Hospital cleaning departments need a self-driving robot that disinfects an empty room with UV-C light and a fog of dilute hydrogen peroxide, and cleans its air. Today staff wheel separate machines from room to room and wait outside. Dealers in hospital equipment will buy it, sell it on, and repair it on site with hand tools and spare parts.

The robot travels busy corridors, so its lamps must be guarded on the way. They must go out if anyone comes near. Staff wipe the outside down daily and must be able to push the robot when it is switched off. It charges at an existing wall dock with two sprung contacts, 22 mm apart and 167 mm above the floor.

This is a premium product: reliability comes before price. The maker cuts and machines metal and forms plastic sheet. It can pay for small injection moulds, but not for moulds of body-panel size.

| Need | Target or limit |
|---|---|
| Production | 300 a year |
| Passage in which it turns on the spot | 700 mm wide |
| Height | 1,500 mm travelling, 2,000 mm treating |
| Mass, empty | 50 kg |
| On-board power | 24 V, 450 W with all treatments running |
| Running time at that load | 2 h |
| UV-C at 1 m, all round | 80 µW/cm² |
| Disinfectant | 1 litre charge, fogged at 350 g/h |
| Cleaned air | 100 m³/h |
| Travel | 0.6 m/s on the level, ramps up to 1:12 |
| Stability | a push of 15% of its weight, 1 m up, from any side |

---

**Lamps that hide**

The light sets the layout. It has to reach all sides, high and low, yet no tube may stand exposed in a corridor. I use 25 W T8 tubes, 437 mm long. Three pairs sit in the torso at 60, 180 and 300 degrees from the front, and three single tubes sit in a neck at 0, 120 and 240. A lamp station therefore faces outward every 60 degrees.

Hinged doors are the obvious guard for the torso lamps. The openings are 156 mm wide in a torso of 218 mm radius, so an open door would reach about 368 mm from the axis, far outside the base. Instead each pair stands on a drum with white skin on one side and tubes before a polished reflector on the other. Half a turn about its own upright pivot hides or shows them. The tubes then stand about 5 mm outside the torso and well inside the base.

A drum is nearly balanced. With 1.5 kg sitting 20 mm off the pivot on a 1:12 ramp it needs about 0.025 N m, and the worm gearmotor gives 1.5. The worm holds position without power. A 2 N m slip clutch limits the force at the drum's edge to 2 / 0.077 = 26 N. Because the drum only turns half a turn, its eight lamp wires pass through a 5 mm bore in the upper pivot and twist. No slip ring is needed.

A fixed neck would leave the robot 1,816 mm tall in corridors, over the limit. It therefore sinks 480 mm into the torso, which also hides its tubes.

**Lifting the head without trapping a hand**

Neck, head and liquid come to about 8.8 kg, or 86 N. A belt would need a brake. A Tr12 x 3 screw locks itself and needs 86 x 3 / (2π x 0.3) = 137 N mm at 30% efficiency, against the gearmotor's 300. At 500 rpm the head rises at 25 mm/s.

The carriage only rests on the nut, located by four pins. If the head comes down on something, the pins drop out and the nut idles, so the head presses with its own weight at most. Two 15 mm rails guide it. A push of 87 N on the head, 0.78 m above the middle of the blocks, puts 87 x 0.78 / 0.102 / 2 = 333 N on each block. The push itself and the head's overhang add about 75 N, against a rating of 4.61 kN.

**Staying upright in a narrow passage**

I want nearly 70 mm each side to steer in 700 mm. The base is 540 mm across, and the handle reaches furthest, 282 mm behind the axis. Turning on the spot, the robot sweeps 564 mm. Two driven wheels lie on the middle line. An axle 150 mm further back would swing the front round a circle of about 850 mm.

Six castors carry the rest, as far out as they can swivel inside the plinth. Without the ones at front and rear, the line of support would lie only 104 mm ahead of the axis.

Each wheel slides upright on two 10 mm rods, so driving and braking don't change its load. Two springs of 1.92 N/mm, compressed 22.8 mm, and the wheel's own 32 N press it down with 120 N. It drops 12 mm into dips and rises only 2, because the tyres stand further out than the castors and must bear a push from the side.

On a 1:12 ramp the full robot, 579 N by my estimate, needs 48 N plus about 12 N of rolling drag. That is 60 x 0.085 / 2 = 2.6 N m a wheel; the hub motors are rated at 5. Their 4 N m brakes give 94 N, about twice the 48 N that pulls it downhill. Damp tyres at 0.3 grip with 72 N, which stops the robot on the level from 0.7 m/s in 0.20 m. The cliff sensors see the floor nearly 290 mm ahead.

**Frame and covers for 300 a year**

The chassis is a 4.76 mm steel plate, tapped for most of what it carries. Above it come aluminium decks on six pillars and four 30 x 30 profile posts. A welded frame would need jigs and straightening; this one is laser-cut, sawn and bolted, with dowels where position matters. Bearing blocks and carriers are milled from 6061.

Double-curved covers are vacuum formed, and plain curves are cut flat and bent hot. Only the fog nozzles, 2,700 a year, and the brow round the stop button are injection moulded. Outer covers near the lamps are ASA. The reservoir is HDPE, and the fog unit's screws are stainless.

**Fog and air**

Nine ultrasonic discs at 45 g/h make 405 g/h. A litre raises the liquid from 15 to 37 mm deep, so the discs stay covered to the end. A blower sends air up a central riser and out with the fog through nine nozzles. Leaks and overflow run into a tray above the driver board, then by hose to a catch tank.

Each rear post carries a fan, a plasma cell and a filter. Room air enters the grille, goes down through cell and filter, and leaves at the rear of the base. Cell and filter pull out by hand behind a magnetic hatch.

**Power and safety**

Lamps take 250 W, fog 96, air 44 and logic 60: 450 W with the wheels at rest. A 24 V, 40 Ah pack lies low in the base. The stop button opens two contactors, one for motion, fog and plasma, the other for the lamps. Six radars with overlapping 120 degree fields break the lamp circuit when they see a person. A button behind the handle lifts the wheel brakes while it is held, even with the robot off.

A drag chain carries the neck's wiring. Each half of the base cowl has its own loom, which parts at a plug.

**Assembly and service**

Wheels and supply go onto the chassis first, then the decks and posts, the lift and the wired neck. The drums stand in their lower bearings before the top plate closes the frame. Shells, battery, cowls and the bench-tested fog unit follow, with the drums' tubes, the filters and the plasma cells last. The battery slides out forward once the front cowl, two plugs and two screws are off. A neck tube is changed with the neck raised and the shoulder cover unscrewed.

**Against the brief**

- Production: met in the choice of processes; cost is not worked out.
- Passage: met, 564 mm swept in 700, or about 630 with the wider base that stability needs.
- Height: met, 1,336 mm travelling and 1,816 mm treating.
- Mass: missed. My tally is about 57 kg empty, and the wider base, the scanner and the larger pack add 3 to 4, mostly chassis plate. I know no cheap way to shed 10 kg: would the buyer accept a robot of about 60?
- Power: 24 V is met. The ratings fill the 450 W exactly, so anything the scanner draws beyond the lidar's 4 W must be saved elsewhere, and the load measured.
- Running time: missed as drawn. 960 Wh would give 2.1 h, but the controller shuts down on the last tenth of charge, which leaves 960 x 0.9 / 450 = 1.92 h. Waiting for the last twentieth would give 2.03 h but halve the reserve, with under two minutes to spare on a new pack. The pack must instead grow past 450 x 2 / 0.9 = 1,000 Wh, and the run has to be timed with the scanner fitted.
- UV-C: to be tested. I expect over 90 µW/cm² at 1 m from one tube and its reflector.
- Disinfectant: the litre is met; 405 g/h is the discs' rating, to be tested.
- Air: to be tested. I expect about 120 m³/h from both modules.
- Travel: 0.70 m/s, met. Ramps are met dry: the full 60 N takes a friction of only 60 / 178 = 0.34, even at the foot, where the wheels droop 8 mm and grip less. Damp tyres at 0.3 hold 53 N there; the pull at that point has to be worked out, and a damp foot tested.
- Stability: met sideways, at just over 100 N m against 87. Missed towards front and rear. The line through two neighbouring castors lies 162 mm from the axis, and the robot leans on its sprung wheels before it goes over, which leaves about 67 N m. A cure needs a base nearly 80 mm wider and leaves about 35 mm a side in the passage, half of what I want. I drew the narrow base, but it must grow by that much, castors included, and be push-tested from every side; it gets heavier.
- Dock: met, contacts 22 mm apart at 167 mm.
- Lamps guarded: met. Lamp cut-out and pushing by hand: provided, to be tested.
- Daily wiping: not shown. The ABS and ASA covers and the polycarbonate light ring must be tried for cracking with the hospital's wipes, and the seams and grilles for wet.
- Repair on site: provided for by screws and plugs; a dealer has to try it with hand tools and spares.

Other points are still open. With only 2 mm of rise, the robot rocks on its driven wheels over a sill or the crest of a ramp; whether it can tip there has to be worked out for the wider base. A pressed bumper or tripped cliff sensor cuts the drives with no override, so staff must push it clear. Either it gets a slow, supervised way to back off, or the buyer must agree to the pushing. The bumpers stand only about 5 mm proud of the base, and the handle reaches past the rear one, so they serve at docking speed only. The wider base carries the rear bumper past the handle. At travel speed a safety-rated laser scanner in place of the lidar must cut the drives before contact; its field and its room in the base have to be worked out.

To the buyer: the model that follows doesn't have the wider base, the scanner or the larger pack yet. All three hold up its release: without the first two the robot could tip onto someone or run into them, and without the pack it stops short of 2 h.

design.py (build123d, millimetres) builds the pieces and their assembly, and ends with product, the parts list, where each made piece names the folder of its shop programs. Its other words: bodies: what moves as one, the first standing still; joins: how the copies of a body hold; joints: a tree, each at 0 in the pose drawn; stops: copies that meet at the end of a range; couples: gears, screws, belts and cables; rolls: how it runs on the floor; springs: their two ends; cables: drawn only; order: each copy with the way it comes from, and how far; show: about six seconds of the product at work; along: threaded on before the wire is fixed; yearly: how many are made in a year; spec: the ratings, loads, sizes and flows of such a product; drives: what moves each axis; tools: tool points with their payload; unit: two parts of one bought reducer or screw. Part 1 of 5:

FILE: design.py
"""Hospital disinfection robot: nine UV-C tubes, a fog head on a lift, two plasma air cleaners. It faces -y; bearings count from the front toward +x."""

import functools
import math

from build123d import *


# ---- Skin of the base. Outlines are (radius, height, corner radius) on the outer face.
WALL = 2.5  # formed covers
SHELL = 3  # draped covers and the cowl
SEAM = 0.5
BOND = 0.15  # glue line
TORSO_R = 218
BASE_R = 268
PLINTH_FOOT, PLINTH_TOP, SKIRT_TOP, COWL_TOP = 18, 52.5, 120, 360
FLANGE_R = 224  # inner edge of the plinth's and skirt's flanges
PLINTH = [(251, PLINTH_FOOT), (243, PLINTH_TOP, 6), (FLANGE_R, PLINTH_TOP)]
SKIRT = [(FLANGE_R, PLINTH_TOP), (266, PLINTH_TOP, 16), (BASE_R, SKIRT_TOP)]
COWL = [(BASE_R, SKIRT_TOP), (265, 246, 45), (219.5, 322, 80), (TORSO_R, COWL_TOP)]
BAND_Z, BAND_H, BAND_T = 115, 35, 2
BUMPER_Z, BUMPER_H, BUMPER_T, BUMPER_SPAN = 78, 24, 8, 116
BUMPER_LEADS = (35, 215)  # bearings
SLOT_Z, SLOT_H = 258, 32  # lidar slot
SLOT_SAW_D, SLOT_SAW_PATH, SLOT_SAW_SPAN = 100, 280, 142  # the slot's ends run out in a saw's curve
PORT_Z, PORT_H, PORT_SAW_PATH = 151, 32, 310  # charging port, 48 wide
SONAR_D, SONAR_Z = 18, 134
SONAR_BEARINGS = [22.5 + 45 * k for k in range(8)]
CLIFF_DIP, CLIFF_BEARINGS = 25, (327, 0, 33, 147, 180, 213)  # in the black band; they see the floor 290 beyond it
# The band's sensors are threaded barrels, seated in the cowl's drilled holes alone; a peg clocks each cliff sensor
SENSOR_L, BEZEL_T, SENSOR_NUT_DEEP = 14, 1, 5.8
SONAR_THREAD, SONAR_HOLE, SONAR_BEZEL = 16, 16.5, 22
CLIFF_THREAD, CLIFF_HOLE, CLIFF_BEZEL, CLIFF_PEG_AT, CLIFF_PEG_HOLE = 12, 12.2, 26, 9.5, 3
BAND_PLAY, BAND_SCREW_HOLE = 2.5, 5.5  # the band is bent after cutting, so its holes are this much larger, under the bezels
BAND_SCREW_BEARINGS = (319, 41, 139, 221)
LAP_SPAN, LAP_Z, LAP_H = 7, 124, 100  # behind the cowl's two seams
REAR_EYES = [(148, 236, 294), (212, 236, 294), (143, 265.2, 228), (217, 265.2, 228)]  # bearing, radius, height
EYE_D = 8
DOCK_EYE_AT, DOCK_EYE_X = (236, 294), (-10, 0, 10)  # radius and height; the three lenses that find the dock
ROSE_AT, ROSE_D, ROSE_PITCH, ROSE_RINGS = (235, 296, 30), 7, 9, 5  # radius, height and slope of the clean air's two outlets
DRAIN_BEARING, DRAIN_Z, DRAIN_PORT_D = 98, 225, 25  # the drain tube is pushed on through this hole

# ---- Skin of the torso
SHELL_TOP, SHOULDER_Z = 1104, 1122
NECK_HOLE_R = 97
SHOULDER = [(TORSO_R, SHELL_TOP), (217.4, SHOULDER_Z, 14), (NECK_HOLE_R, SHOULDER_Z)]
FLAP_BEARINGS = [60, 180, 300]
FLAP_Z, FLAP_H, FLAP_SPAN, FLAP_SKIN_SPAN, FLAP_GAP = 397, 632, 42, 39.8, 2
FLAP_PIVOT_R, FLAP_TURN = 185, 180
REAR_VENT_Z, REAR_VENT_H, REAR_VENT_SPAN = 374, 3, 16  # the slit under the rear flap
AIR_BEARINGS = [120, 240]
HATCH_Z, HATCH_H, HATCH_SPAN, HATCH_PULL = 403, 70, 38, (104, 4)
GRILLE_Z, GRILLE_D, GRILLE_PITCH, GRILLE_COUNT, GRILLE_REACH = 545, 6, 9, (11, 11), 55  # no hole lies further than the reach from its middle
CHEST_BACK, CHEST_W, CHEST_FOOT, CHEST_CORNER = 170, 241, 491, 108  # the chest's outline, on a plane inside the torso
CHEST_DRAFT, CHEST_EDGE, CHEST_CROWN, CHEST_LEAN = 17, 16, 400, 3.6
CHEST_TOP, CHEST_NOSE = 1002, 262  # where the chest stands out most
CHEST_FLANGE_W, CHEST_FLANGE_Z = 252, 494  # bonded inside the front shell
CHEST_CUT_BEARING, CHEST_CUT_Z, CHEST_CUT_CORNER = 33.3, 503, 100
BROW_W, BROW_TIP_W, BROW_CORNER, BROW_LIP, BROW_SLOPE, BROW_EDGE, BROW_BACK = 232, 196, 18, 4, 28, 22, 176
BROW_BACK_CORNER = 3
BROW_DEEP, BROW_FILLET, STOP_WELL_DRAFT = 8, SHELL / 2, 2  # side walls, inside corners and degrees of draft
STOP_Z, STOP_WELL_D, STOP_WELL_DEEP, STOP_HOLE = 1056, 56, 20, 22.5  # hole: IEC 60947-5-1 panel cut-out
POWER_Z, POWER_HOLE = 932, 22.5
RELEASE_BEARING, RELEASE_Z, RELEASE_HOLE = 140, 1062, 16.2  # the brake release, behind the handle
CAMERA_Z, CAMERA_WINDOW = 683, (18, 82)
DISH_Y, DISH = 238, (28, 94)  # the flat round the camera's window
CHEST_EYE, CHEST_SONAR = (95, 232, 741), (79, 226, 562)  # each side: across, forward, height
HANDLE_R, HANDLE_Y, HANDLE_H, HANDLE_T = 248, 34, 25.4, 6.35
HANDLE_END, HANDLE_TAIL = 13, 46  # the bow ends 13 degrees short of a half circle, in straight tails
FOOT_L, FOOT_W, FOOT_ALONG, FOOT_BEARING = 72, 36, 24, 105.4
FOOT_BOW_HOLES, FOOT_PLATE_HOLES = (-9, 9), (48, 63)

# ---- Skin of the neck and head
NECK_R, NECK_TOP = 90, 1548
LAMP_BEARINGS = [0, 120, 240]
NECK_COVER_BEARINGS, NECK_COVER_SPAN, NECK_SCREW_SPREAD = [60, 180, 300], 72.5, 24
HEAD_R, RING_Z, RING_TOP = 196.5, 1720, 1742
BOWL = [(0, NECK_TOP), (89, NECK_TOP, 6), (90.8, 1612, 30), (195.5, 1682, 42), (HEAD_R, RING_Z)]
BOWL_VENTS, BOWL_VENT_AT, BOWL_VENT_D = (137, 172), (122, 1633, 34), 10  # bearings; radius, height, slope
LIGHT_RING = [(HEAD_R, RING_Z), (189, RING_TOP, 6), (166, RING_TOP)]
DOME_R, DOME_CENTRE, DOME_TOP = 345, 1453, 1792
NOZZLE_COUNT, NOZZLE_TILT, NOZZLE_D, NOZZLE_RISE, NOZZLE_STEM, NOZZLE_BORE = 9, 24, 58, 8, 20, 14
CAP_D, CAP_H, CAP_TOP, CAP_RIM = 142, 24.5, 1816, 4
CAP_RECESS, CAP_CROWN = 9, 3

# ---- Stock and fasteners
PLATE, FOLD_T, FOLD_R, MIRROR_T, MIRROR_R = 3.04, 1.52, 2, 0.61, 1
DECK_T, THICK_PLATE = 4.76, 6.35
PITCH = {3: 0.5, 4: 0.7, 5: 0.8, 6: 1, 8: 1.25, 12: 1.75}
CLEAR = {3: 3.4, 4: 4.5, 5: 5.5, 6: 6.6, 8: 9}
CAP_HEAD = {3: (5.5, 3, 2.5), 4: (7, 4, 3), 5: (8.5, 5, 4), 6: (10, 6, 5), 8: (13, 8, 6)}  # ISO 4762: across, high, key
BUTTON_HEAD = {3: (5.7, 1.65, 2), 4: (7.6, 2.2, 2.5), 5: (9.5, 2.75, 3), 6: (10.5, 3.3, 4)}  # ISO 7380
SUNK_HEAD = {3: (6.72, 1.86, 2), 4: (8.96, 2.48, 2.5), 5: (11.2, 3.1, 3), 6: (13.44, 3.72, 4)}  # ISO 10642
NUT = {5: (8, 4.7), 8: (13, 4), 12: (18, 6)}  # across flats, high
BEARING_BORE, BEARING_D, BEARING_W, BEARING_RING = 8, 22, 7, 12.5  # ISO 15 sizes of 608 and 708
BEARING_SHOULDER, BEARING_SEAT = 19.5, BEARING_D - 0.01  # the seat is M7
CLINCH = {4: (5.4, 7.9), 5: (6.4, 8.7)}  # self-clinching nuts: hole, body
DOWEL_D, DOWEL_SEAT = 4, 3.98  # ISO 2338, and the hole that it is pressed into

# ---- Chassis and running gear
CHASSIS_R, CHASSIS_Z, CHASSIS_T = 240, 70, 4.76
FLOOR = CHASSIS_Z + CHASSIS_T
WHEEL_D, WHEEL_W, TRACK = 170, 44, 400
WHEEL_WELL = (175, 92)  # from this x outward, half length
AXLE_D, AXLE_FLAT, AXLE_END = 12, 5, 73
# Each wheel slides upright on two rods, so that driving and braking leave its load as it is.
CARRIER_X, CARRIER_W, CARRIER_H, CARRIER_BEAM, CARRIER_BOSS = 148.5, 25, 70, 14, 15
# It drops 12, of which the foot of a 1:12 ramp takes 8. It rises only 2, so that the tyres, which stand further out than the castors, bear a push from the side.
DROOP, BUMP = 12, 2
CARRIER_WELL = (122, 22)  # from this x outward, half length
AXLE_LEAD_NOTCH = (108, 22)  # from this x outward, width
ROD_D, ROD_Y, ROD_KEY_HOLE, REBOUND_T = 10, 50, 10, 8
BUSH_D, BUSH_L, BUSH_SEAT = 19, 29, 19.1  # linear ball bush LM10; each pair is bonded in on its rod
CARRIER_Z = FLOOR + REBOUND_T + DROOP
SPRING_D, SPRING_WIRE, SPRING_COILS, SPRING_FREE = 21, 2, 12, 105
CUP_D, CUP_FLANGE, CUP_NOSE_D, CUP_BORE = 24, 4, 16, 10.5
SPRING_ROOM = SLOT_Z - PLATE - CARRIER_Z - CARRIER_H
SPRING_L, CUP_L = SPRING_ROOM - 2 * CUP_FLANGE, (SPRING_ROOM - BUMP) / 2
CASTOR_R, CASTOR_BEARINGS = 198, (0, 52, 128, 180, 232, 308)  # as far out as they swivel inside the plinth
CASTOR_D, CASTOR_W, CASTOR_TRAIL, CASTOR_HOLES, CASTOR_PLATE = 50, 20, 18, 20, 52
CASTOR_RELIEF_D = 72  # in the plinth's flange, where a wheel trails outward
SKIRT_SCREW_R, SKIRT_SCREW_BEARINGS = 231, [20, 62, 118, 160, 200, 242, 298, 340]
GLOW_Z, GLOW_H, GLOW_T, GLOW_SPAN = 34, 10, 2, 354
PILLAR_D, PILLARS = 15.875, [(side * x, y) for side in (-1, 1) for x, y in ((112, -166), (118, 36), (118, 104))]
SPACER_L, SPACER_THREAD = SLOT_Z - PLATE - FLOOR, 16  # pillars and guide rods
BATTERY, BATTERY_Y, BATTERY_Z = (196, 276, 94), -24, 121  # it slides out forward, over the skirt and under the lidar
BATTERY_FOOT, BATTERY_HOLES, BATTERY_SOCKETS = (110, 18, 2), 40, (60, 30)  # sockets: to each side, height
TRAY_HALF, TRAY_FOOT, TRAY_HOLES = 79, 18, (90, 120)
STRAP_Y, STRAP_W, STRAP_HOLES = 70, 36, (111, 10)
STRAP_PAD, STRAP_GAP = (180, 30, 5), 3.5
GUARD, GUARD_AT, GUARD_HOLES = (36, 22, 18), (62, -198), 24
CONTACTORS, CONTACTOR_HOLES, FUSE_AT, FUSE_HOLES = [(-100, 165), (100, 165)], 24, (-62, -198), 32
COWL_BRACKET_W, COWL_BRACKET_HOLES = 16, (221, 233)  # radii
PORT_BRACKET_Y, PORT_BRACKET_W, PORT_BRACKET_HOLES = 238, 84, (34, 218)
PORT_BLOCK, PORT_BLOCK_HOLES, CONTACT_X = (66, 16, 40), 26, 11
CONTACT_STEM, CONTACT_THREAD = 31, 16
BOARD_T, BOARD_LIFT = 1.6, 10
POWER_BOARD, POWER_BOARD_Y, POWER_BOARD_HOLES = (136, 72), 170, (63, 31)
POWER_PLUGS = {"battery": (-48, 27), "contactor": (-28, 27), "drives": (-12, 20), "right lamps": (-50, -24), "left lamps": (-33, -24), "control": (-14, -24), "coils": (10, -29), "panel": (36, -29),
               "computer": (59, -16), "lidar": (59, 2), "underglow": (59, 16), "interlock": (33, -19), "release": (23, 31), "right brake": (36, 31), "left brake": (50, 31)}
GLOW_LEAD_HOLE, CHASSIS_GROMMET_D = (52, 212), 12

# ---- Frame
MAIN_DECK_R, UPPER_DECK_R, DECK_TOP = 253, 212, 350
DECK_UNDER = DECK_TOP - DECK_T
LID_LIFT, LID_SCREW_R = 38, 120
TOP = SHOULDER_Z - WALL - LID_LIFT
TOP_UNDER = TOP - DECK_T
POST, POST_X, POST_Y, REAR_POST_R = 30, 47, -165, 127  # 30 x 30 profile, slot 8
POST_SLOT, POST_LIP, POST_ROOM, POST_DEEP, POST_CORE, POST_CORNER = 8.2, 2.2, 16.5, 9.2, 6.8, 11.6
LIDAR_Y, LIDAR, LIDAR_BODY_H, LIDAR_BEAM, LIDAR_HOLES, LIDAR_EARS = -208, 50, 35, 47.4, 20, 38
LIDAR_Z = SLOT_Z + SLOT_H / 2 - LIDAR_BEAM
LINER_R, LINER_Y, LINER_HOLES = 231, -38, (-190, -60, 60, 190)
COMPUTER, COMPUTER_Y, DRIVER, DRIVER_Y = (130, 110, 45), 52, (134, 97, 31), 168
SPEAKER_AT = (-172, 112)
LOOM_HOLE_D, SMALL_LOOM_HOLE_D = 46, 34  # each is lined with a grommet
MAIN_LOOM_HOLES, REAR_LOOM_HOLES, UPPER_LOOM_HOLES = [(-172, 10), (172, 10)], [(-125, 178), (125, 178)], [(-120, 5), (120, 5), (0, -100)]
TOP_LOOM_BEARINGS, TOP_LOOM_R = [130, 230], 170
DECK_WINDOW_D, DECK_WINDOWS = 52, [(36, 168), (45, 96), (152, 165)]  # each side: bearing, radius
DECK_NOTCH_BEARINGS, DECK_NOTCH_D = (157, 203), 36
COWL_SOCKETS, COWL_SOCKET_HOLE = [(215, -2), (-215, -2)], 16.2  # M12 sockets, IEC 61076-2-101: each half of the cowl has one loom, which parts here
TOP_WINDOW_R, TOP_WINDOW_D, RADAR_WINDOWS = 140, 50, range(30, 360, 60)
# The radars hang under the top plate's rim and look out and down through the shells, below the handle. Their fields of 120 degrees overlap from 400 off the axis, and reach the floor at the base's edge.
RADAR, RADAR_R, RADAR_Z, RADAR_DIP, RADAR_BEARINGS = (36, 26, 14), 204, 1046, 25, (28, 84, 152, 208, 276, 332)
RADAR_HOLES, RADAR_LEAD_HOLE, RADAR_BRACKET_HOLES = 12, 10, (9, -174)
CATCH_TANK, CATCH_TANK_Y, CATCH_TANK_EARS = (124, 40, 196), 83, (69, 6)
CATCH_INLET, CATCH_OUTLET, BARB_D, BARB_L = (-40, 12), (77, -8, 7), 7, 14  # on the tank
DRAIN_R, DRAIN_THREAD, DRAIN_BRACKET_W, DRAIN_BRACKET_HOLES = 246, 12, 36, (10, -232)
JAMB_BEARINGS, JAMB_W, JAMB_TENON, JAMB_PLAY, JAMB_END_PLAY = (92, 268), 20, 11, 0.3, 1
STOP_BRACKET_W, STOP_BRACKET_HOLES = 60, (14, -164)
CONTROL_BOARD, CONTROL_BOARD_Y, CONTROL_BOARD_HOLES = (140, 100), 10, (65, 45)
CONTROL_PLUGS = {"supply": (-62, -12), "right flap": (-42, -43), "lift": (-14, -43), "rear flap": (14, -43), "left flap": (42, -43), "computer": (63, -30), "chest sensors": (63, -16), "air probe": (63, -3),
                 "left air": (63, 13), "right air": (63, 30), "left ballasts": (-64, 3), "right ballasts": (-64, 12), "interlock": (-64, 23), "catch tank": (-64, 35), "radars": (-64, -29), "head": (-44, 42),
                 "rear cowl": (-21, 43), "bumpers": (-6, 43), "lift switches": (9, 43), "flap switches": (28, 43), "front cowl": (49, 43)}
BLOCK, BLOCK_HOLE, BLOCK_SCREWS = (30, 18, 24), (8.5, 10), (4.5, 17)  # cover blocks; heights of the cowl's and the shells' screws
LOW_BLOCK_BEARINGS, TOP_BLOCK_BEARINGS = [73, 287, 97, 155, 205, 263], [45, 315, 97, 160, 200, 263]  # the front covers' two come first
CAMERA, CAMERA_BRACKET_H = (25, 25, 90), 70

# ---- Air modules and ballasts
CASE_W, CASE_DEEP, CASE_H, CASE_LIP_W, CASE_COVER_T = 100, 60, 259, 128, 0.76
CASE_POST_HOLES, CASE_LIP_HOLES = (13, 240), [(x, z) for x in (-58.5, 58.5) for z in (30, 225)]
CASE_LEAD_HOLE, CASE_LEAD_D = (33, 246), 14
# Room air is drawn in at the grille, past the probe and into a plenum 45 deep; it goes down through cell and filter, and by a duct out of the cowl.
# The cell is a drawer: it lies on the filter and pulls off its plug through the hatch. The filter then lifts out the same way.
FILTER, FILTER_Z, FILTER_REST_X, FILTER_REST = (99, 58, 34), 28, 40, (7, 50)  # rest: across flats, length
CELL, CELL_Z = (99, 58, 48), FILTER_Z + FILTER[2]
CELL_PLUG_X, CELL_PLUG_UP, CELL_PLUG_D, CELL_PLUG_BODY, CELL_PLUG_L = 37, 40.5, 8, 11, 12  # high on the cell, so that the filter passes under it
PROBE, PROBE_Y, PROBE_HOLES = (44, 40, 22), -32, 15
OUTLET_T, OUTLET_GAP, OUTLET_SCREW_Z, OUTLET_LEAD_HOLE, OUTLET_LEAD_D = 0.91, 1, 325, (32, 296), 10
FAN, FAN_T, FAN_HOLES = 80, 38, 35.75
DUCT_STRIP, DUCT_X, DUCT_BAFFLE = (6, 8, 100), 50.5, (110, 14.8, 10)  # foam round the grille, squeezed by the shell
MAGNET_D, MAGNET_X, MAGNET_SPREAD = 6, 5, 28.5
BALLAST, BALLAST_X, BALLAST_Z, BALLAST_HOLES = (42, 210, 30), 34, 800, 113
BALLAST_PLATE, BALLAST_PLATE_HOLES = (116, 250), 90

# ---- Lift
STROKE, LEAD, SCREW_D, SCREW_Y = 480, 3, 12, -120  # Tr12 x 3
BACKPLATE_Z, BACKPLATE_H, BACKPLATE_W, BACKPLATE_SCREWS = 375, 700, 124, (435, 755, 995)
BACKPLATE_WINDOWS = [(420, 70)] + [(z, 90) for z in range(622, 1000, 110)]  # middle, height
BACK_Y = POST_Y + POST / 2 + THICK_PLATE
RAIL_Z, RAIL_L, RAIL_PITCH, RAIL_H, RAIL_BLOCK_HOLES = 385, 660, 40, 16, (12.5, 10)  # miniature rail, size 15
RAIL_SCREWS = [RAIL_Z + 10 + 2 * RAIL_PITCH * k for k in range(9)]
CARRIAGE_Z, CARRIAGE_T, CHEEK_BLOCKS = 1028, 9.53, (-23, -125)
CHEEK_W, CHEEK_H, CHEEK_FLANGE, CHEEK_RIB, CHEEK_DEEP, CHEEK_HOLES = 38, 146, 8, 14, 36, (10, 27)
CHEEK_TOE, CHEEK_CREST = 12, 24
LOWER_BLOCK_Z, UPPER_BLOCK_Z, SCREW_BLOCK, SCREW_BLOCK_NOSE, SCREW_BLOCK_FLOOR, SCREW_BLOCK_HOLES = 510, 1075, (50, 20), 18, 4, 18
LIFT_MOTOR_Z, MOTOR_BLOCK_T, LIFT_MOTOR_HOLES = 463, 10, 14
BLOCK_DOWEL_X, BLOCK_DOWEL_DEEP, RAIL_W, RAIL_DOWELS_Z = 8, 7.5, 15, (400, 715, 1030)
# The carriage only rests on the lead nut, whose pins stand 5 deep in it. If the head comes down on a hand, the pins drop out and the nut idles
# with the screw, so the head presses with no more than its weight; without power it can be lifted by hand.
LEAD_NUT_D, LEAD_NUT_FLANGE, LEAD_NUT_HOLES, NUT_PIN_L, NUT_PIN_HOLE, BUFFER_T = 20, 7, 14, 12, 3.6, 10
LIMIT_X = 23
COUPLING_D, COUPLING_L = 20, 28
STUB_D, STUB_FLAT, STUB_L, JOURNAL_L = 6, 2.5, 13, 25  # the lead screw's lower end; the bearing nut passes over the stub
CHAIN_D, CHAIN_Z, CHAIN_ANCHOR, CHAIN_SOCKET_D, CHAIN_SOCKET_L, CHAIN_SOCKET_HOLES = 14, 800, (24, 18, 36), 24, 20, 24

# ---- Flaps and lamps
TUBE_L, TUBE_D, TUBE_PINS, HOLDER_H, HOLDER_SCREW = 437, 26, 12.7, 30, 13  # T8 tube with G13 caps
TUBE_X, MIRROR_Y = 36, 8
WIRE_HOLE_D, WIRE_BESIDE, WIRE_BEYOND = 6, 10, 20  # from each holder to the bush for its wire
DRUM_Z, DRUM_TOP = FLAP_Z + FLAP_GAP, FLAP_Z + FLAP_H - FLAP_GAP
DRUM_MID, DRUM_INSIDE = (DRUM_Z + DRUM_TOP) / 2, DRUM_TOP - DRUM_Z - 2 * THICK_PLATE
DRUM_HALF, DRUM_NOSE, DRUM_CORNER = 73, 45, 13
FLAP_WING = [(72, 15), (74, -12), (55, MIRROR_Y), (21, MIRROR_Y)]  # out to the opening's edge, and back to the skin
FLAP_MIRROR = [(-x, y) for x, y in FLAP_WING] + [(0, -20)] + FLAP_WING[::-1]
BAR = 9.525
BAR_Y = MIRROR_Y + MIRROR_T + BAR / 2
HOUSING_L, HOUSING_D, HOUSING_FLANGE_D, HOUSING_FLANGE, HOUSING_BORE, HOUSING_HOLES, HOUSING_SHOULDER = 42, 36, 56, 4, 24, 23, 2.5
PIVOT_FLANGE_D, PIVOT_FLANGE, PIVOT_SPIGOT, PIVOT_L, PIVOT_BORE, PIVOT_HOLES, PIVOT_FLAT = 30, 4, 12, 31, 5, 10.5, 3.5
PIVOT_COLLAR, PIVOT_STEP, PIVOT_FLAT_L = 11.5, DRUM_Z - DECK_TOP - HOUSING_L, 12
STOP_PIN_R, STOP_SCREW_Z, STOP_SCREW_ANGLE, FLAG_R = 22.5, 29.5, 19, 48
FLAP_SWITCH_Z, FLAP_SWITCH_L = DRUM_TOP + 5, 52  # 1 over the flag screw's head
WORM_HOLES = [(x, y) for x in (-9, 9) for y in (-8, 25)]

# ---- Inside of the neck and head
NECK_Z, NECK_PLATE = CARRIAGE_Z + CARRIAGE_T, 9.53
SPINE_L, SPINE_FLATS, SPINE_WALL, SPINE_PORT_R = NECK_TOP - NECK_Z - 2 * NECK_PLATE, 80, 2, 33
NECK_TUBE_Z, NECK_WIRE_HOLE = 1302, 188
NECK_MIRROR = [(-34, -38.5), (-19, -MIRROR_T), (19, -MIRROR_T), (34, -38.5)]
NECK_HEM = 5  # the reflector's long edges are folded back, under the covers
NECK_BORE, BOWL_SCREW_R = 36, 72
NECK_WINDOW_R, NECK_WINDOW_W, NECK_WINDOW_SPAN = 56, 18, 44
HOSE_D, HOSE_HOLE_D, HOSE_AT = 8, 10, (240, 28)  # the drain hose; bearing and radius where it leaves the neck
# Reservoir, deck, blower, drip tray and board are one unit, wired on the bench; three screws from the lamp recesses hold it in the bowl.
HEAD_POST_R, HEAD_POST_BEARINGS, HEAD_POSTS, FOG_BOARD_D, FOG_BOARD_BORE = 66, (18, 138, 258), (15, 25, 40), 162, 28
FOG_BOARD_Z = NECK_TOP + WALL + HEAD_POSTS[0]
DRIP_Z, DRIP_SUMP, DRIP_H = FOG_BOARD_Z + BOARD_T + HEAD_POSTS[1], 4, 30
DRIP_TRAY = [(0, DRIP_Z - DRIP_SUMP), (14, DRIP_Z - DRIP_SUMP, 20), (56, DRIP_Z, 20), (76, DRIP_Z, 5), (88, DRIP_Z + DRIP_H)]
HEAD_DECK_Z, HEAD_DECK_R = DRIP_Z + WALL + HEAD_POSTS[2], 86
FOG_PLUGS = {"neck": (88, 63), "blower": (288, 70), "low": (8, 73), "full": (248, 73), "valve": (128, 73), "light ring": (328, 66)}  # bearing, radius
DISC_PLUG = (8, 73)  # degrees past its atomiser, radius
ATOMISER_R, ATOMISER_D, SEAT_T, PAD_T = 48, 20, 5, 6
FITTING_R, FITTING_HOLE_D, FITTING_D, FITTING_BEARINGS = 66, 14, 10, {"low": 0, "full": 240, "overflow": 80, "valve": 120}
LOW_LEVEL, FULL_LEVEL, SPILL_LEVEL = 15, 37, 64  # the fog stops while the discs are still covered; the light ring signals full; the standpipe, abeam, is above the surge of a stop and below the air ports
VALVE_L = 26
TANK_Z = HEAD_DECK_Z + THICK_PLATE + SEAT_T
TANK = [(0, TANK_Z), (88, TANK_Z, 10), (146, TANK_Z + 44, 20), (152, RING_TOP, 6), (176, RING_TOP)]  # 1,000 ml raise the liquid from 15 to 37 deep
DOME_SEAL_R, DOME_SEAL_D, DOME_SEAL_GAP = 169.7, 8, 5.6
RISER_D, RISER_THREAD, RISER_PITCH, RISER_BORE, RISER_TOP = 48, 36, 1.5, 24, 1811
RISER_COLLAR_D, RISER_COLLAR, RISER_HOLES, TANK_HOLE_D = 64, 6, 18, 50
WASHER_T, WASHER_SQUEEZE = 1.2, 0.2
AIR_PORT_Z, FILL_PORT_Z, RISER_PORT_D = 1726, 1756, 14
BLOWER, BLOWER_T, BLOWER_HOLES = 40, 20, 16
BLOWER_Z = HEAD_DECK_Z - THICK_PLATE - BLOWER_T
EDGE_R, EDGE_LEAD_AT = 92.5, (160, 95)  # the safety edge round the neck; bearing and radius of its lead


def sind(angle):
    return math.sin(math.radians(angle))


def cosd(angle):
    return math.cos(math.radians(angle))


def tand(angle):
    return math.tan(math.radians(angle))


def at(bearing, radius=0, z=0, across=0):
    """A place round the robot's axis; its own -y points outward."""
    return Rot(0, 0, bearing) * Pos(across, -radius, z)


def xy(bearing, radius, across=0):
    spot = at(bearing, radius, 0, across).position
    return (spot.X, spot.Y)


def corners(xs, ys):
    return [(i * xs, j * ys) for i in (-1, 1) for j in (-1, 1)]


OUT, IN, DOWN = Rot(90, 0, 0), Rot(-90, 0, 0), Rot(180, 0, 0)  # turn +z to -y, +y and -z
RIGHT = Rot(0, 90, 0)  # turns +z to +x
UP_FROM, DOWN_FROM = (Align.CENTER, Align.CENTER, Align.MIN), (Align.CENTER, Align.CENTER, Align.MAX)


def outline(points, plane=Plane.XY):
    """A face inside the corners (u, v) or (u, v, radius)."""
    spots, ends = [Vector(p[0], p[1]) for p in points], []
    for k, spot in enumerate(spots):
        radius = points[k][2] if len(points[k]) > 2 else 0
        back, on = (spots[k - 1] - spot).normalized(), (spots[(k + 1) % len(spots)] - spot).normalized()
        half = back.get_angle(on) / 2
        reach = radius / tand(half) if radius else 0
        crest = spot + (back + on).normalized() * (radius / sind(half) - radius) if radius else None
        ends.append((spot + back * reach, crest, spot + on * reach))
    edges = []
    for (first, crest, last), following in zip(ends, ends[1:] + ends[:1]):
        if crest is not None:
            edges.append(Edge.make_three_point_arc(first, crest, last))
        if (following[0] - last).length > 1e-6:
            edges.append(Edge.make_line(last, following[0]))
    face = Face(Wire(edges))
    return plane * (face if face.normal_at().Z > 0 else -face)


def beside(path, gap):
    """The path that runs gap to the left of this one."""
    ways = [(Vector(b[0], b[1]) - Vector(a[0], a[1])).normalized() for a, b in zip(path, path[1:])]
    moved = []
    for point, before, after in zip(path, ways[:1] + ways, ways + ways[-1:]):
        shift = Vector(-before.Y - after.Y, before.X + after.X) * (gap / (1 + before.dot(after)))
        radius = point[2] - math.copysign(1, before.cross(after).Z) * gap if len(point) > 2 else 0
        moved.append((point[0] + shift.X, point[1] + shift.Y, radius))
    return moved


def strip(path, thickness, plane=Plane.XY):
    """The section of a wall or folded sheet that lies to the left of the path."""
    return outline(list(path) + beside(path, thickness)[::-1], plane)


def longer(a, b, z):
    """Where the line from a through b reaches this height."""
    return (a[0] + (b[0] - a[0]) * (z - a[1]) / (b[1] - a[1]), z)


def sector(radius, thickness, z, height, bearing):
    """An upright section at that bearing, to be revolved toward greater bearings."""
    return at(bearing - 90) * outline([(radius - thickness, z), (radius, z), (radius, z + height), (radius - thickness, z + height)], Plane.XZ)


def folded(points, thickness, radius):
    """The path along the right-hand face of a sheet that is bent to this inside radius."""
    path = [points[0]]
    for a, b, c in zip(points, points[1:], points[2:]):
        left = (b[0] - a[0]) * (c[1] - b[1]) > (b[1] - a[1]) * (c[0] - b[0])
        path.append((*b, radius + thickness * left))
    return path + [points[-1]]


def hemmed(points, width, leg):
    """The corners of a folded sheet, with both ends turned back on its left-hand side."""

    def hem(a, b, side):
        end, way = Vector(b), (Vector(b) - Vector(a)).normalized()
        crest = end + Vector(-way.Y, way.X) * side * width
        return [(spot.X, spot.Y) for spot in (crest, crest - way * leg)]

    return hem(points[1], points[0], -1)[::-1] + points + hem(*points[-2:], 1)


def bore(d, depth):
    """A plain hole down from each active location."""
    Cylinder(d / 2, depth, align=DOWN_FROM, mode=Mode.SUBTRACT)


def tapped(d, depth):
    """A blind thread, drilled three pitches deeper."""
    bore(d, depth)
    bore(d - PITCH[d], depth + 3 * PITCH[d])


def countersunk(d, depth):
    """Takes an ISO 10642 head flush."""
    bore(CLEAR[d], depth)
    Cone(d / 2, SUNK_HEAD[d][0] / 2, SUNK_HEAD[d][1], align=DOWN_FROM, mode=Mode.SUBTRACT)


def cut_circles(d, spots):
    with Locations(*spots):
        Circle(d / 2, mode=Mode.SUBTRACT)


def hexagon(flats, z=0):
    return outline([(flats / 2 / cosd(30) * cosd(60 * k), flats / 2 / cosd(30) * sind(60 * k)) for k in range(6)], Plane.XY.offset(z))


def flat(place):
    return (place.position.X, place.position.Y)


def mirrored(half):
    """A path from -u to +u, from its +u half, outer end first."""
    return [(-u, *rest) for u, *rest in half] + half[::-1]


def pair(x, *rest):
    return [(-x, *rest), (x, *rest)]


# ---- Places that several pieces share
SIDES = (1, -1)
FLAPS = [at(b, FLAP_PIVOT_R) for b in FLAP_BEARINGS]
POSTS = [Pos(x, y) for x, y in pair(POST_X, POST_Y)] + [at(b, REAR_POST_R) for b in AIR_BEARINGS]
AIR_CASES = [at(b, REAR_POST_R + POST / 2, DECK_TOP) for b in AIR_BEARINGS]
OUTLETS = [at(b, REAR_POST_R + POST / 2) for b in AIR_BEARINGS]
BALLAST_PLATES = [at(b, REAR_POST_R + POST / 2, BALLAST_Z) * OUT for b in AIR_BEARINGS]
CASTORS = [Pos(*xy(b, CASTOR_R), CHASSIS_Z) * Rot(0, 0, 180 * (cosd(b) < 0)) for b in CASTOR_BEARINGS]  # swivelled inward, where they steady it least
CASTOR_SCREWS = [flat(castor * Pos(spot)) for castor in CASTORS for spot in corners(CASTOR_HOLES, CASTOR_HOLES)]
FUSE_SCREWS, GUARD_SCREWS = ([(x + s * holes, y) for s in SIDES] for (x, y), holes in ((FUSE_AT, FUSE_HOLES), (GUARD_AT, GUARD_HOLES)))
BATTERY_FRONT = BATTERY_Y - BATTERY[1] / 2
BATTERY_SCREWS = pair(BATTERY_HOLES, BATTERY_FRONT - BATTERY_FOOT[1] / 2)
TRAY_SCREWS, STRAP_SCREWS = ([(x, middle + y) for x, y in corners(*holes)] for middle, holes in ((BATTERY_Y, TRAY_HOLES), (STRAP_Y, STRAP_HOLES)))
COWL_BRACKET_SCREWS = [xy(b, r) for b in BAND_SCREW_BEARINGS for r in COWL_BRACKET_HOLES]
POST_DOWELS = [flat(post * Pos(POST_CORNER, POST_CORNER)) for post in POSTS]
JAMBS = [at(b, TORSO_R - SHELL - JAMB_PLAY) for b in JAMB_BEARINGS]
RADAR_BACK = at(0, RADAR_R, RADAR_Z) * Rot(90 + RADAR_DIP, 0, 0) * Pos(0, 0, -RADAR[2])
RADARS = [at(b) * RADAR_BACK for b in RADAR_BEARINGS]
RADAR_BRACKET_SCREWS = [flat(at(b) * Pos(spot)) for b in RADAR_BEARINGS for spot in pair(*RADAR_BRACKET_HOLES)]
CATCH = Pos(0, CATCH_TANK_Y, DECK_TOP)
CATCH_SCREWS = [flat(CATCH * Pos(spot)) for spot in pair(*CATCH_TANK_EARS)]
DRAIN_PORT = at(DRAIN_BEARING, DRAIN_R, DRAIN_Z) * OUT
DRAIN_BRACKET_SCREWS = [flat(at(DRAIN_BEARING) * Pos(spot)) for spot in pair(*DRAIN_BRACKET_HOLES)]
RELEASE_BUTTON = at(RELEASE_BEARING, TORSO_R, RELEASE_Z) * OUT
TOP_LOOM_HOLES = [xy(b, TOP_LOOM_R) for b in TOP_LOOM_BEARINGS]
WHEELS = [Pos(s * TRACK / 2, 0, WHEEL_D / 2) * Rot(0, 0, 90 - 90 * s) * RIGHT for s in SIDES]
CARRIERS = [Pos(s * CARRIER_X, 0, WHEEL_D / 2) for s in SIDES]
RODS = [(s * CARRIER_X, y) for s in SIDES for y in (-ROD_Y, ROD_Y)]
SKIRT_SCREWS = [xy(b, SKIRT_SCREW_R) for b in SKIRT_SCREW_BEARINGS]
LOW_BLOCKS = [at(b, TORSO_R - SHELL, DECK_TOP) for b in LOW_BLOCK_BEARINGS]
TOP_BLOCKS = [at(b, TORSO_R - SHELL, TOP) for b in TOP_BLOCK_BEARINGS]
COWL_SCREWS = [at(b, longer(*COWL[2:], DECK_TOP + BLOCK_SCREWS[0])[0], DECK_TOP + BLOCK_SCREWS[0]) * OUT for b in LOW_BLOCK_BEARINGS]
SHELL_SCREWS = [at(b, TORSO_R, DECK_TOP + BLOCK_SCREWS[1]) * OUT for b in LOW_BLOCK_BEARINGS]
HOUSING_SCREWS = [xy(b, HOUSING_HOLES) for b in (0, 120, 240)]
FLAP_SWITCHES = pair(FLAG_R, 0)  # over the flag screw when shut, and when open
LID_SCREWS = [xy(b, LID_SCREW_R) for b in FLAP_BEARINGS]
HANDLE_Z = TOP_UNDER - HANDLE_H / 2
FEET = [Pos(0, HANDLE_Y, HANDLE_Z) * Rot(0, 0, 90 - s * (90 - HANDLE_END)) * Pos(HANDLE_R - HANDLE_T, -s * FOOT_ALONG) for s in SIDES]
CHEST_FACE = Pos(0, -CHEST_NOSE, CHEST_TOP) * Rot(CHEST_LEAN, 0, 0)
POWER_BUTTON = CHEST_FACE * Pos(0, 0, POWER_Z - CHEST_TOP) * OUT
STOP_WELL = Pos(0, (STOP_Z - CHEST_TOP) * tand(BROW_SLOPE) - CHEST_NOSE, STOP_Z) * Rot(90 - BROW_SLOPE, 0, 0)
STOP_BUTTON = STOP_WELL * Pos(0, 0, -STOP_WELL_DEEP)
CHEST_EYES, CHEST_SONARS = ([Pos(s * x, -y, z) * OUT for s in SIDES] for x, y, z in (CHEST_EYE, CHEST_SONAR))
COWL_EYES = [at(b, r, z) * OUT for b, r, z in REAR_EYES]
DOCK_EYE = Pos(0, *DOCK_EYE_AT) * IN
SONARS, CLIFFS, BAND_SCREWS = ([at(b, BASE_R + BAND_T, SONAR_Z) * OUT for b in bearings] for bearings in (SONAR_BEARINGS, CLIFF_BEARINGS, BAND_SCREW_BEARINGS))
CLIFF_PEGS = [cliff * Pos(0, CLIFF_PEG_AT) for cliff in CLIFFS]
ATOMISER_BEARINGS = [180 + 360 / NOZZLE_COUNT * k for k in range(NOZZLE_COUNT)]
NOZZLES = [Pos(0, 0, DOME_CENTRE) * Rot(0, 0, b) * Rot(NOZZLE_TILT, 0, 0) * Pos(0, 0, DOME_R) for b in ATOMISER_BEARINGS]
ATOMISERS = [xy(b, ATOMISER_R) for b in ATOMISER_BEARINGS]
SPINE_PORTS = [xy(b, SPINE_PORT_R) for b in NECK_COVER_BEARINGS]
HEAD_POST_SPOTS = [xy(b, HEAD_POST_R) for b in HEAD_POST_BEARINGS]
BOWL_SCREWS = [xy(b, BOWL_SCREW_R) for b in NECK_COVER_BEARINGS]
FITTINGS = {name: xy(b, FITTING_R) for name, b in FITTING_BEARINGS.items()}
RISER_SCREWS = [xy(b, RISER_HOLES) for b in (0, 90, 180, 270)]
NECK_PLATES_Z = (NECK_Z, NECK_TOP - NECK_PLATE)
TUBES = [flap * Pos(x, MIRROR_Y - HOLDER_H, DRUM_MID) for flap in FLAPS for x in (-TUBE_X, TUBE_X)] + [at(b, SPINE_FLATS / 2 + MIRROR_T + HOLDER_H, NECK_TUBE_Z) for b in LAMP_BEARINGS]
HOLDER_END = TUBE_L / 2 + 0.5
HOLDERS = [tube * Plane((0, HOLDER_H, s * HOLDER_END), (0, 0, -s), (0, -1, 0)).location for tube in TUBES for s in (-1, 1)]
WIRE_BUSHES = [flap * Pos(x, MIRROR_Y, DRUM_MID + z) * OUT for flap in FLAPS for x, z in corners(TUBE_X + WIRE_BESIDE, HOLDER_END + WIRE_BEYOND)]
WIRE_BUSHES += [at(b, SPINE_FLATS / 2 + MIRROR_T, NECK_TUBE_Z + s * NECK_WIRE_HOLE, WIRE_BESIDE) * OUT for b in LAMP_BEARINGS for s in SIDES]


# ======== Covers, each about the robot's axis


def wheel_wells():
    """Room for the wheels in the flanges of plinth and skirt."""
    inner, half = WHEEL_WELL
    return [outline([(s * inner, -half, 8), (s * 219, -half, 8), (s * 234, -30, 8), (s * 234, 30, 8), (s * 219, half, 8), (s * inner, half, 8)]) for s in SIDES]


def make_plinth():
    with BuildPart() as plinth:
        revolve(strip([longer(PLINTH[1], PLINTH[0], PLINTH_FOOT - 2)] + PLINTH[1:], WALL, Plane.XZ), Axis.Z)
        split(bisect_by=Plane.XY.offset(PLINTH_FOOT), keep=Keep.TOP)
        extrude(wheel_wells(), amount=CHASSIS_Z, mode=Mode.SUBTRACT)
        with Locations([(*xy(b, CASTOR_R), PLINTH_TOP) for b in CASTOR_BEARINGS]):
            bore(CASTOR_RELIEF_D, WALL)
        with Locations([(x, y, PLINTH_TOP) for x, y in SKIRT_SCREWS]):
            bore(CLEAR[4], WALL)
    return plinth.part


def make_skirt():
    with BuildPart() as skirt:
        revolve(strip(SKIRT, WALL, Plane.XZ), Axis.Z)
        split(bisect_by=Plane.XY.offset(SKIRT_TOP - SEAM), keep=Keep.BOTTOM)
        extrude(wheel_wells(), amount=CHASSIS_Z, mode=Mode.SUBTRACT)
        with Locations([(x, y, PLINTH_TOP + WALL) for x, y in SKIRT_SCREWS]):
            bore(CLEAR[4], WALL)
        with Locations([at(b, BASE_R, BUMPER_Z + BUMPER_H / 2) * OUT for b in BUMPER_LEADS]):
            bore(6, 3 * WALL)
    return skirt.part


def make_sonar_band():
    with BuildPart() as band:
        revolve(sector(BASE_R + BAND_T, BAND_T, BAND_Z, BAND_H, -89.9), Axis.Z, 179.8)
        for d, places in ((SONAR_HOLE + BAND_PLAY, SONARS[:2] + SONARS[-2:]), (CLIFF_HOLE + BAND_PLAY, CLIFFS[:3]), (CLIFF_PEG_HOLE + BAND_PLAY, CLIFF_PEGS[:3]), (BAND_SCREW_HOLE, BAND_SCREWS[:2])):
            with Locations(places):
                bore(d, 2 * BAND_T)
    return band.part


def cowl_half(side):
    """Each half comes off by its own screws, for battery, fuses and computer. Seam and screws are"""
    with BuildPart() as cowl:
        revolve(strip(COWL, SHELL, Plane.XZ), Axis.Z)
        split(bisect_by=Plane((0, side * SEAM / 2, 0), z_dir=(0, side, 0)), keep=Keep.TOP)
        for d, places in ((SONAR_HOLE, SONARS), (CLIFF_HOLE, CLIFFS), (CLIFF_PEG_HOLE, CLIFF_PEGS), (CLEAR[4], BAND_SCREWS)):
            with Locations(places):
                bore(d, 12)
        with Locations(COWL_SCREWS):
            countersunk(3, 2 * SHELL)
            Cylinder(SUNK_HEAD[3][0] / 2, 1, align=UP_FROM, mode=Mode.SUBTRACT)
    return cowl.part


def make_front_cowl():
    with BuildPart() as cowl:
        add(cowl_half(-1))
        with BuildSketch(Plane.XY.offset(SLOT_Z)):
            SlotArc(CenterArc((0, 0), SLOT_SAW_PATH, -90 - SLOT_SAW_SPAN / 2, SLOT_SAW_SPAN), SLOT_SAW_D)
        extrude(amount=SLOT_H, mode=Mode.SUBTRACT)
    return cowl.part


def make_rear_cowl():
    with BuildPart() as cowl:
        add(cowl_half(1))
        with Locations((0, PORT_SAW_PATH, PORT_Z + PORT_H)):
            bore(SLOT_SAW_D, PORT_H)
        with Locations([eye * Pos(0, 0, 8) for eye in COWL_EYES] + [DOCK_EYE * Pos(x, 0, 8) for x in DOCK_EYE_X]):
            bore(EYE_D, 20)
        radius, z, slope = ROSE_AT
        with Locations([at(b, radius, z) * Rot(90 - slope, 0, 0) * Pos(0, 0, 12) for b in AIR_BEARINGS]):
            with Locations([(0, 0)] + [xy(60 * k / ring, ring * ROSE_PITCH) for ring in range(1, ROSE_RINGS) for k in range(6 * ring)]):
                bore(ROSE_D, 24)
        with Locations(at(DRAIN_BEARING, BASE_R, DRAIN_Z) * OUT):
            bore(DRAIN_PORT_D, 12)
    return cowl.part


def inside_cowl(z):
    return longer(*beside(COWL[:2], SHELL), z)[0]


LAP_R = inside_cowl(LAP_Z + LAP_H / 2) - BOND
COWL_LEAN = math.degrees(math.atan2(COWL[0][0] - COWL[1][0], COWL[1][1] - COWL[0][1]))


def make_seam_lap():
    """Bonded into the rear half of the cowl; the front half closes over it."""
    with BuildPart() as lap:
        revolve(sector(LAP_R, SHELL, -LAP_H / 2, LAP_H, -LAP_SPAN / 2), Axis.Z, LAP_SPAN)
    return lap.part


COWL_BRACKET_TOP = SONAR_Z + 8
COWL_BRACKET_R = inside_cowl(COWL_BRACKET_TOP) - 0.15
COWL_BRACKET_FOLDS = [(-COWL_BRACKET_R, COWL_BRACKET_TOP - FLOOR), (-COWL_BRACKET_R, 40), (-246, 0), (-214, 0)]


def make_cowl_bracket():
    with BuildPart() as bracket:
        extrude(strip(folded(COWL_BRACKET_FOLDS, PLATE, PLATE), PLATE, Plane.YZ), amount=COWL_BRACKET_W / 2, both=True)
        with Locations([(0, -r, PLATE) for r in COWL_BRACKET_HOLES]):
            bore(CLEAR[4], PLATE)
        with Locations(at(0, COWL_BRACKET_R, SONAR_Z - FLOOR) * OUT):
            bore(CLINCH[4][0], PLATE)
    return bracket.part


def chest_cut(forward):
    """The chest's opening, seen from the axis on a plane so far forward."""
    half, spring, plane = forward * tand(CHEST_CUT_BEARING), CHEST_CUT_Z + CHEST_CUT_CORNER, Plane.XZ.offset(forward)
    with BuildSketch(plane) as opening:
        with BuildLine():
            Bezier((-half, spring), (-half, CHEST_CUT_Z), (0, CHEST_CUT_Z), weights=[1, cosd(45), 1])
            Bezier((0, CHEST_CUT_Z), (half, CHEST_CUT_Z), (half, spring), weights=[1, cosd(45), 1])
            Polyline((half, spring), (half, SHOULDER_Z), (-half, SHOULDER_Z), (-half, spring))
        make_face()
    return opening.sketch


SHELL_SPLIT = FLAP_BEARINGS[0] + FLAP_SPAN / 2  # the seam runs on from the flap's edge
SHELL_Z, SHELL_H = COWL_TOP + SEAM, SHELL_TOP - COWL_TOP - 2 * SEAM
CHEST_FLANGE_R = TORSO_R - SHELL - BOND


def make_front_shell():
    with BuildPart() as shell:
        revolve(sector(TORSO_R, SHELL, SHELL_Z, SHELL_H, 0.1 - SHELL_SPLIT), Axis.Z, 2 * SHELL_SPLIT - 0.2)
        for start in (SHELL_SPLIT - FLAP_SPAN, -SHELL_SPLIT):
            revolve(sector(TORSO_R + 1, SHELL + 2, FLAP_Z, FLAP_H, start), Axis.Z, FLAP_SPAN, mode=Mode.SUBTRACT)
        loft([chest_cut(CHEST_BACK), chest_cut(CHEST_NOSE)], ruled=True, mode=Mode.SUBTRACT)
        with Locations(SHELL_SCREWS[:2]):
            countersunk(3, 2 * SHELL)
    return shell.part

def make_rear_shell():
    grille = [flat(spot) for spot in GridLocations(GRILLE_PITCH, GRILLE_PITCH, *GRILLE_COUNT).local_locations if spot.position.length < GRILLE_REACH]
    with BuildPart() as shell:
        revolve(sector(TORSO_R, SHELL, SHELL_Z, SHELL_H, SHELL_SPLIT), Axis.Z, 360 - 2 * SHELL_SPLIT)
        openings = [(180, FLAP_SPAN, FLAP_Z, FLAP_H), (180, REAR_VENT_SPAN, REAR_VENT_Z, REAR_VENT_H)] + [(b, HATCH_SPAN, HATCH_Z, HATCH_H) for b in AIR_BEARINGS]
        openings += [(s * FOOT_BEARING, 10.6, HANDLE_Z - HANDLE_H / 2 - 1, HANDLE_H + 2) for s in SIDES]
        for bearing, span, z, height in openings:
            revolve(sector(TORSO_R + 1, SHELL + 2, z, height, bearing - span / 2), Axis.Z, span, mode=Mode.SUBTRACT)
        with Locations([at(b + math.degrees(x / TORSO_R), TORSO_R + 1, GRILLE_Z + z) * OUT for b in AIR_BEARINGS for x, z in grille]):
            bore(GRILLE_D, 2 * SHELL)
        with Locations(RELEASE_BUTTON):
            bore(RELEASE_HOLE, 2 * SHELL)
        with Locations(SHELL_SCREWS[2:]):
            countersunk(3, 2 * SHELL)
    return shell.part


def make_filter_hatch():
    span, pull = HATCH_SPAN - 0.3, math.degrees(HATCH_PULL[0] / TORSO_R)
    with BuildPart() as hatch:
        revolve(sector(TORSO_R, SHELL, SEAM, HATCH_H - 2 * SEAM, -span / 2), Axis.Z, span)
        revolve(sector(TORSO_R + 1, SHELL + 2, HATCH_H - HATCH_PULL[1], HATCH_H, -pull / 2), Axis.Z, pull, mode=Mode.SUBTRACT)  # finger slot
    return hatch.part


@functools.cache
def chest_body(inset):
    """The chest as one solid: a drafted tongue with a crowned, leaning face."""
    side = inset / cosd(CHEST_DRAFT)
    half, foot, corner, top = CHEST_W / 2 - side, CHEST_FOOT + side, CHEST_CORNER - side, SHOULDER_Z + 60
    with BuildPart() as chest:
        extrude(outline([(-half, top), (-half, foot, corner), (half, foot, corner), (half, top)], Plane.XZ.offset(CHEST_BACK)), amount=110, taper=CHEST_DRAFT)
        with Locations(CHEST_FACE * Pos(0, CHEST_CROWN)):
            Cylinder(CHEST_CROWN - inset, 1400, mode=Mode.INTERSECT)
        crown = chest.faces().sort_by(Axis.Y)[0]
        fillet([e for e in crown.edges() if e.center().Z < SHOULDER_Z], CHEST_EDGE - inset)
        with BuildSketch(Plane.XZ.offset(DISH_Y - inset)):
            with Locations((0, CAMERA_Z)):
                SlotOverall(DISH[1] + 0.8 * inset, DISH[0] + 0.8 * inset, rotation=90)
        extrude(amount=12, taper=-45, mode=Mode.SUBTRACT)
    return chest.part


def brow_outline():
    """The brow, seen from the front."""
    side = [(BROW_W / 2, SHOULDER_Z + 8, 0), (BROW_W / 2, SHELL_TOP, 0), (BROW_TIP_W / 2, CHEST_TOP - BROW_LIP, BROW_CORNER)]
    return outline(mirrored(side), Plane.XZ.offset(BROW_BACK))


def brow_plan(gap):
    """The brow, seen from above."""
    return outline(mirrored([(BROW_W / 2 + gap, -2 * CHEST_NOSE, 0), (BROW_W / 2 + gap, gap - BROW_BACK, BROW_BACK_CORNER + gap)]))


def make_chest_panel():
    with BuildPart() as panel:
        add(chest_body(0))
        Cylinder(CHEST_FLANGE_R, SHOULDER_Z, align=UP_FROM)
        add(chest_body(WALL), mode=Mode.SUBTRACT)
        Cylinder(CHEST_FLANGE_R - WALL, SHOULDER_Z, align=UP_FROM, mode=Mode.SUBTRACT)
        with Locations((0, -CHEST_NOSE, CHEST_FLANGE_Z)):
            Box(CHEST_FLANGE_W, 2 * (CHEST_NOSE - CHEST_BACK - 1), SHELL_TOP - SEAM - CHEST_FLANGE_Z, align=UP_FROM, mode=Mode.INTERSECT)
        extrude(brow_outline(), amount=100, both=True, mode=Mode.SUBTRACT)
        with BuildSketch(Plane.XZ):
            with Locations((0, CAMERA_Z)):
                SlotOverall(*CAMERA_WINDOW[::-1], rotation=90)
            for d, (x, _, z) in ((EYE_D, CHEST_EYE), (SONAR_D, CHEST_SONAR)):
                with Locations(pair(x, z)):
                    Circle(d / 2)
        extrude(amount=CHEST_NOSE, mode=Mode.SUBTRACT)
        with Locations(POWER_BUTTON):
            bore(POWER_HOLE, 2 * WALL)
    return panel.part


def brow_slope(inset):
    """All that lies behind the brow's crowned, sloping face."""
    top = SHOULDER_Z - inset
    reach = lambda z: CHEST_CROWN - (z - CHEST_TOP) * tand(BROW_SLOPE) - inset / cosd(BROW_SLOPE)
    foot = CHEST_TOP - 180
    section = outline([(0, foot), (reach(foot), foot), (reach(top), top, BROW_EDGE - inset), (0, top)], Plane.XZ)
    with BuildPart() as slope:
        revolve(Pos(0, CHEST_CROWN - CHEST_NOSE) * section, Axis((0, CHEST_CROWN - CHEST_NOSE, 0), (0, 0, 1)))
    return slope.part


@functools.cache
def brow_body(inset):
    """The chest's top, cut back at a slope, with the well for the stop button. The wall keeps its thickness round each corner."""
    mouth, floor = STOP_WELL_D / 2 + inset, -STOP_WELL_DEEP - inset
    wall = [(mouth + floor * tand(STOP_WELL_DRAFT), floor, BROW_FILLET + inset), (mouth, 0)]
    well = STOP_WELL * outline([(0, floor), wall[0], longer(*wall, SHELL), (0, SHELL)], Plane.XZ)
    with BuildPart() as brow:
        add(brow_slope(inset))
        add(chest_body(inset), mode=Mode.INTERSECT)
        face = brow.faces().filter_by(GeomType.CONE).sort_by(SortBy.AREA)[-1]
        fillet(face.edges().sort_by(Axis.Z)[:-1], BROW_FILLET + SHELL - inset)
        revolve(well, STOP_WELL.z_axis, mode=Mode.SUBTRACT)
        face = brow.faces().filter_by(GeomType.CONE).sort_by(SortBy.AREA)[-1]
        fillet(face.inner_wires()[0].edges(), BROW_FILLET + SHELL - inset)
    return brow.part


def make_brow():
    with BuildPart() as brow:
        add(brow_body(0))
        add(brow_body(SHELL), mode=Mode.SUBTRACT)
        extrude(brow_outline(), amount=100, mode=Mode.INTERSECT)
        extrude(brow_plan(0), amount=2 * SHOULDER_Z, mode=Mode.INTERSECT)
        with BuildPart(mode=Mode.SUBTRACT):  # the side walls end in a land
            add(brow_slope(BROW_DEEP))
            Box(2 * STOP_WELL_D, 2 * CHEST_NOSE, SHOULDER_Z, align=UP_FROM, mode=Mode.SUBTRACT)
        with Locations(STOP_BUTTON):
            bore(STOP_HOLE, SHELL)
    return brow.part


def make_shoulder_cover():
    with BuildPart() as cover:
        revolve(strip(SHOULDER, WALL, Plane.XZ), Axis.Z)
        extrude(brow_plan(SEAM), amount=SHOULDER_Z, mode=Mode.SUBTRACT)
        with Locations([(x, y, SHOULDER_Z) for x, y in LID_SCREWS]):
            bore(CLEAR[4], WALL)
    return cover.part


def make_wiper_ring():
    """Its lip is a little smaller than the neck, and so soft that the neck sinks through it by its own weight."""
    with BuildPart() as ring:
        with BuildSketch():
            Circle(NECK_HOLE_R + 14)
            Circle(NECK_R - 0.3, mode=Mode.SUBTRACT)
            cut_circles(3.5, [xy(*EDGE_LEAD_AT)])
        extrude(amount=3)
    return ring.part


def make_cover_block():
    width, deep, high = BLOCK
    with BuildPart() as block:
        with BuildSketch():
            with Locations((0, deep / 2)):
                Rectangle(width, deep)
            with Locations((0, TORSO_R - SHELL)):
                Circle(TORSO_R - SHELL, mode=Mode.INTERSECT)
            cut_circles(CLEAR[4], [BLOCK_HOLE])
        extrude(amount=high)
        with Locations([Pos(0, 0, z) * OUT for z in BLOCK_SCREWS]):
            tapped(3, 11)
    return block.part


def make_handle():
    middle = HANDLE_R - HANDLE_T / 2
    x, y = middle * cosd(HANDLE_END), middle * sind(HANDLE_END)
    tip = (x + HANDLE_TAIL * sind(HANDLE_END), y - HANDLE_TAIL * cosd(HANDLE_END))
    with BuildPart() as handle:
        with BuildLine() as bow:
            Line(tip, (x, y))
            ThreePointArc((x, y), (0, middle), (-x, y))
            Line((-x, y), (-tip[0], tip[1]))
        with BuildSketch(bow.wire().location_at(0, x_dir=(0, 0, 1))):
            Rectangle(HANDLE_H, HANDLE_T)
        sweep(path=bow.wire())
        with Locations([Pos(0, -HANDLE_Y, -HANDLE_Z) * foot * Pos(HANDLE_T, y) * RIGHT for foot in FEET for y in FOOT_BOW_HOLES]):
            bore(CLEAR[5], HANDLE_T)
    return handle.part


def make_handle_foot():
    with BuildPart() as foot:
        Box(FOOT_L, FOOT_W, HANDLE_H, align=(Align.MAX, Align.CENTER, Align.CENTER))
        fillet(foot.edges().filter_by(Axis.Z), 2)
        with Locations([Pos(0, y) * RIGHT for y in FOOT_BOW_HOLES]):
            tapped(5, 12)
        with Locations([(-x, 0, HANDLE_H / 2) for x in FOOT_PLATE_HOLES]):
            tapped(5, 12)
    return foot.part


def make_flap_skin():
    with BuildPart() as skin:
        revolve(sector(TORSO_R, SHELL, 0, DRUM_TOP - DRUM_Z, 180 - FLAP_SKIN_SPAN / 2), Axis.Z, FLAP_SKIN_SPAN)
    return skin.part


def neck_screws(bearing, heights, radius=NECK_R):
    return [at(bearing + s * NECK_SCREW_SPREAD, radius, z + NECK_PLATE / 2) * OUT for z in heights for s in SIDES]


def make_neck_cover():
    with BuildPart() as cover:
        revolve(sector(NECK_R, SHELL, 0, NECK_TOP - NECK_Z, -NECK_COVER_SPAN / 2), Axis.Z, NECK_COVER_SPAN)
        with Locations(neck_screws(0, [z - NECK_Z for z in NECK_PLATES_Z])):
            countersunk(3, 2 * SHELL)
    return cover.part


def make_head_bowl():
    radius, z, slope = BOWL_VENT_AT
    with BuildPart() as bowl:
        revolve(strip(BOWL, WALL, Plane.XZ), Axis.Z)
        split(bisect_by=Plane.XY.offset(RING_Z - BOND), keep=Keep.BOTTOM)
        with Locations((0, 0, NECK_TOP + WALL)):
            bore(NECK_BORE, WALL)
            with Locations(HEAD_POST_SPOTS + BOWL_SCREWS):
                bore(CLEAR[4], WALL)
        with Locations([at(b, radius, z) * Rot(180 - slope, 0, 0) * Pos(0, 0, 3) for b in BOWL_VENTS]):
            bore(BOWL_VENT_D, 10)
    return bowl.part


def make_light_ring():
    with BuildPart() as ring:
        revolve(strip([longer(LIGHT_RING[1], LIGHT_RING[0], RING_Z - 4)] + LIGHT_RING[1:], WALL, Plane.XZ), Axis.Z)
        split(bisect_by=Plane.XY.offset(RING_Z), keep=Keep.TOP)
    return ring.part


def dome_section(inset, foot):
    radius, top = DOME_R - inset, DOME_TOP - inset
    on = lambda z: (math.sqrt(radius**2 - (z - DOME_CENTRE) ** 2), z)
    with BuildSketch(Plane.XZ) as section:
        with BuildLine():
            Polyline(on(top), (0, top), (0, foot), on(foot))
            RadiusArc(on(top), on(foot), radius)
        make_face()
    return section.sketch


def make_head_dome():
    with BuildPart() as dome:
        revolve(dome_section(0, RING_TOP), Axis.Z)
        revolve(dome_section(WALL, RING_TOP - 1), Axis.Z, mode=Mode.SUBTRACT)
        with Locations((0, 0, DOME_TOP)):
            bore(RISER_THREAD + 1, WALL)
        with Locations(NOZZLES):
            bore(NOZZLE_STEM, 2 * WALL)
    return dome.part


NOZZLE_SEAT = -1.2  # the rim lies this far down the dome
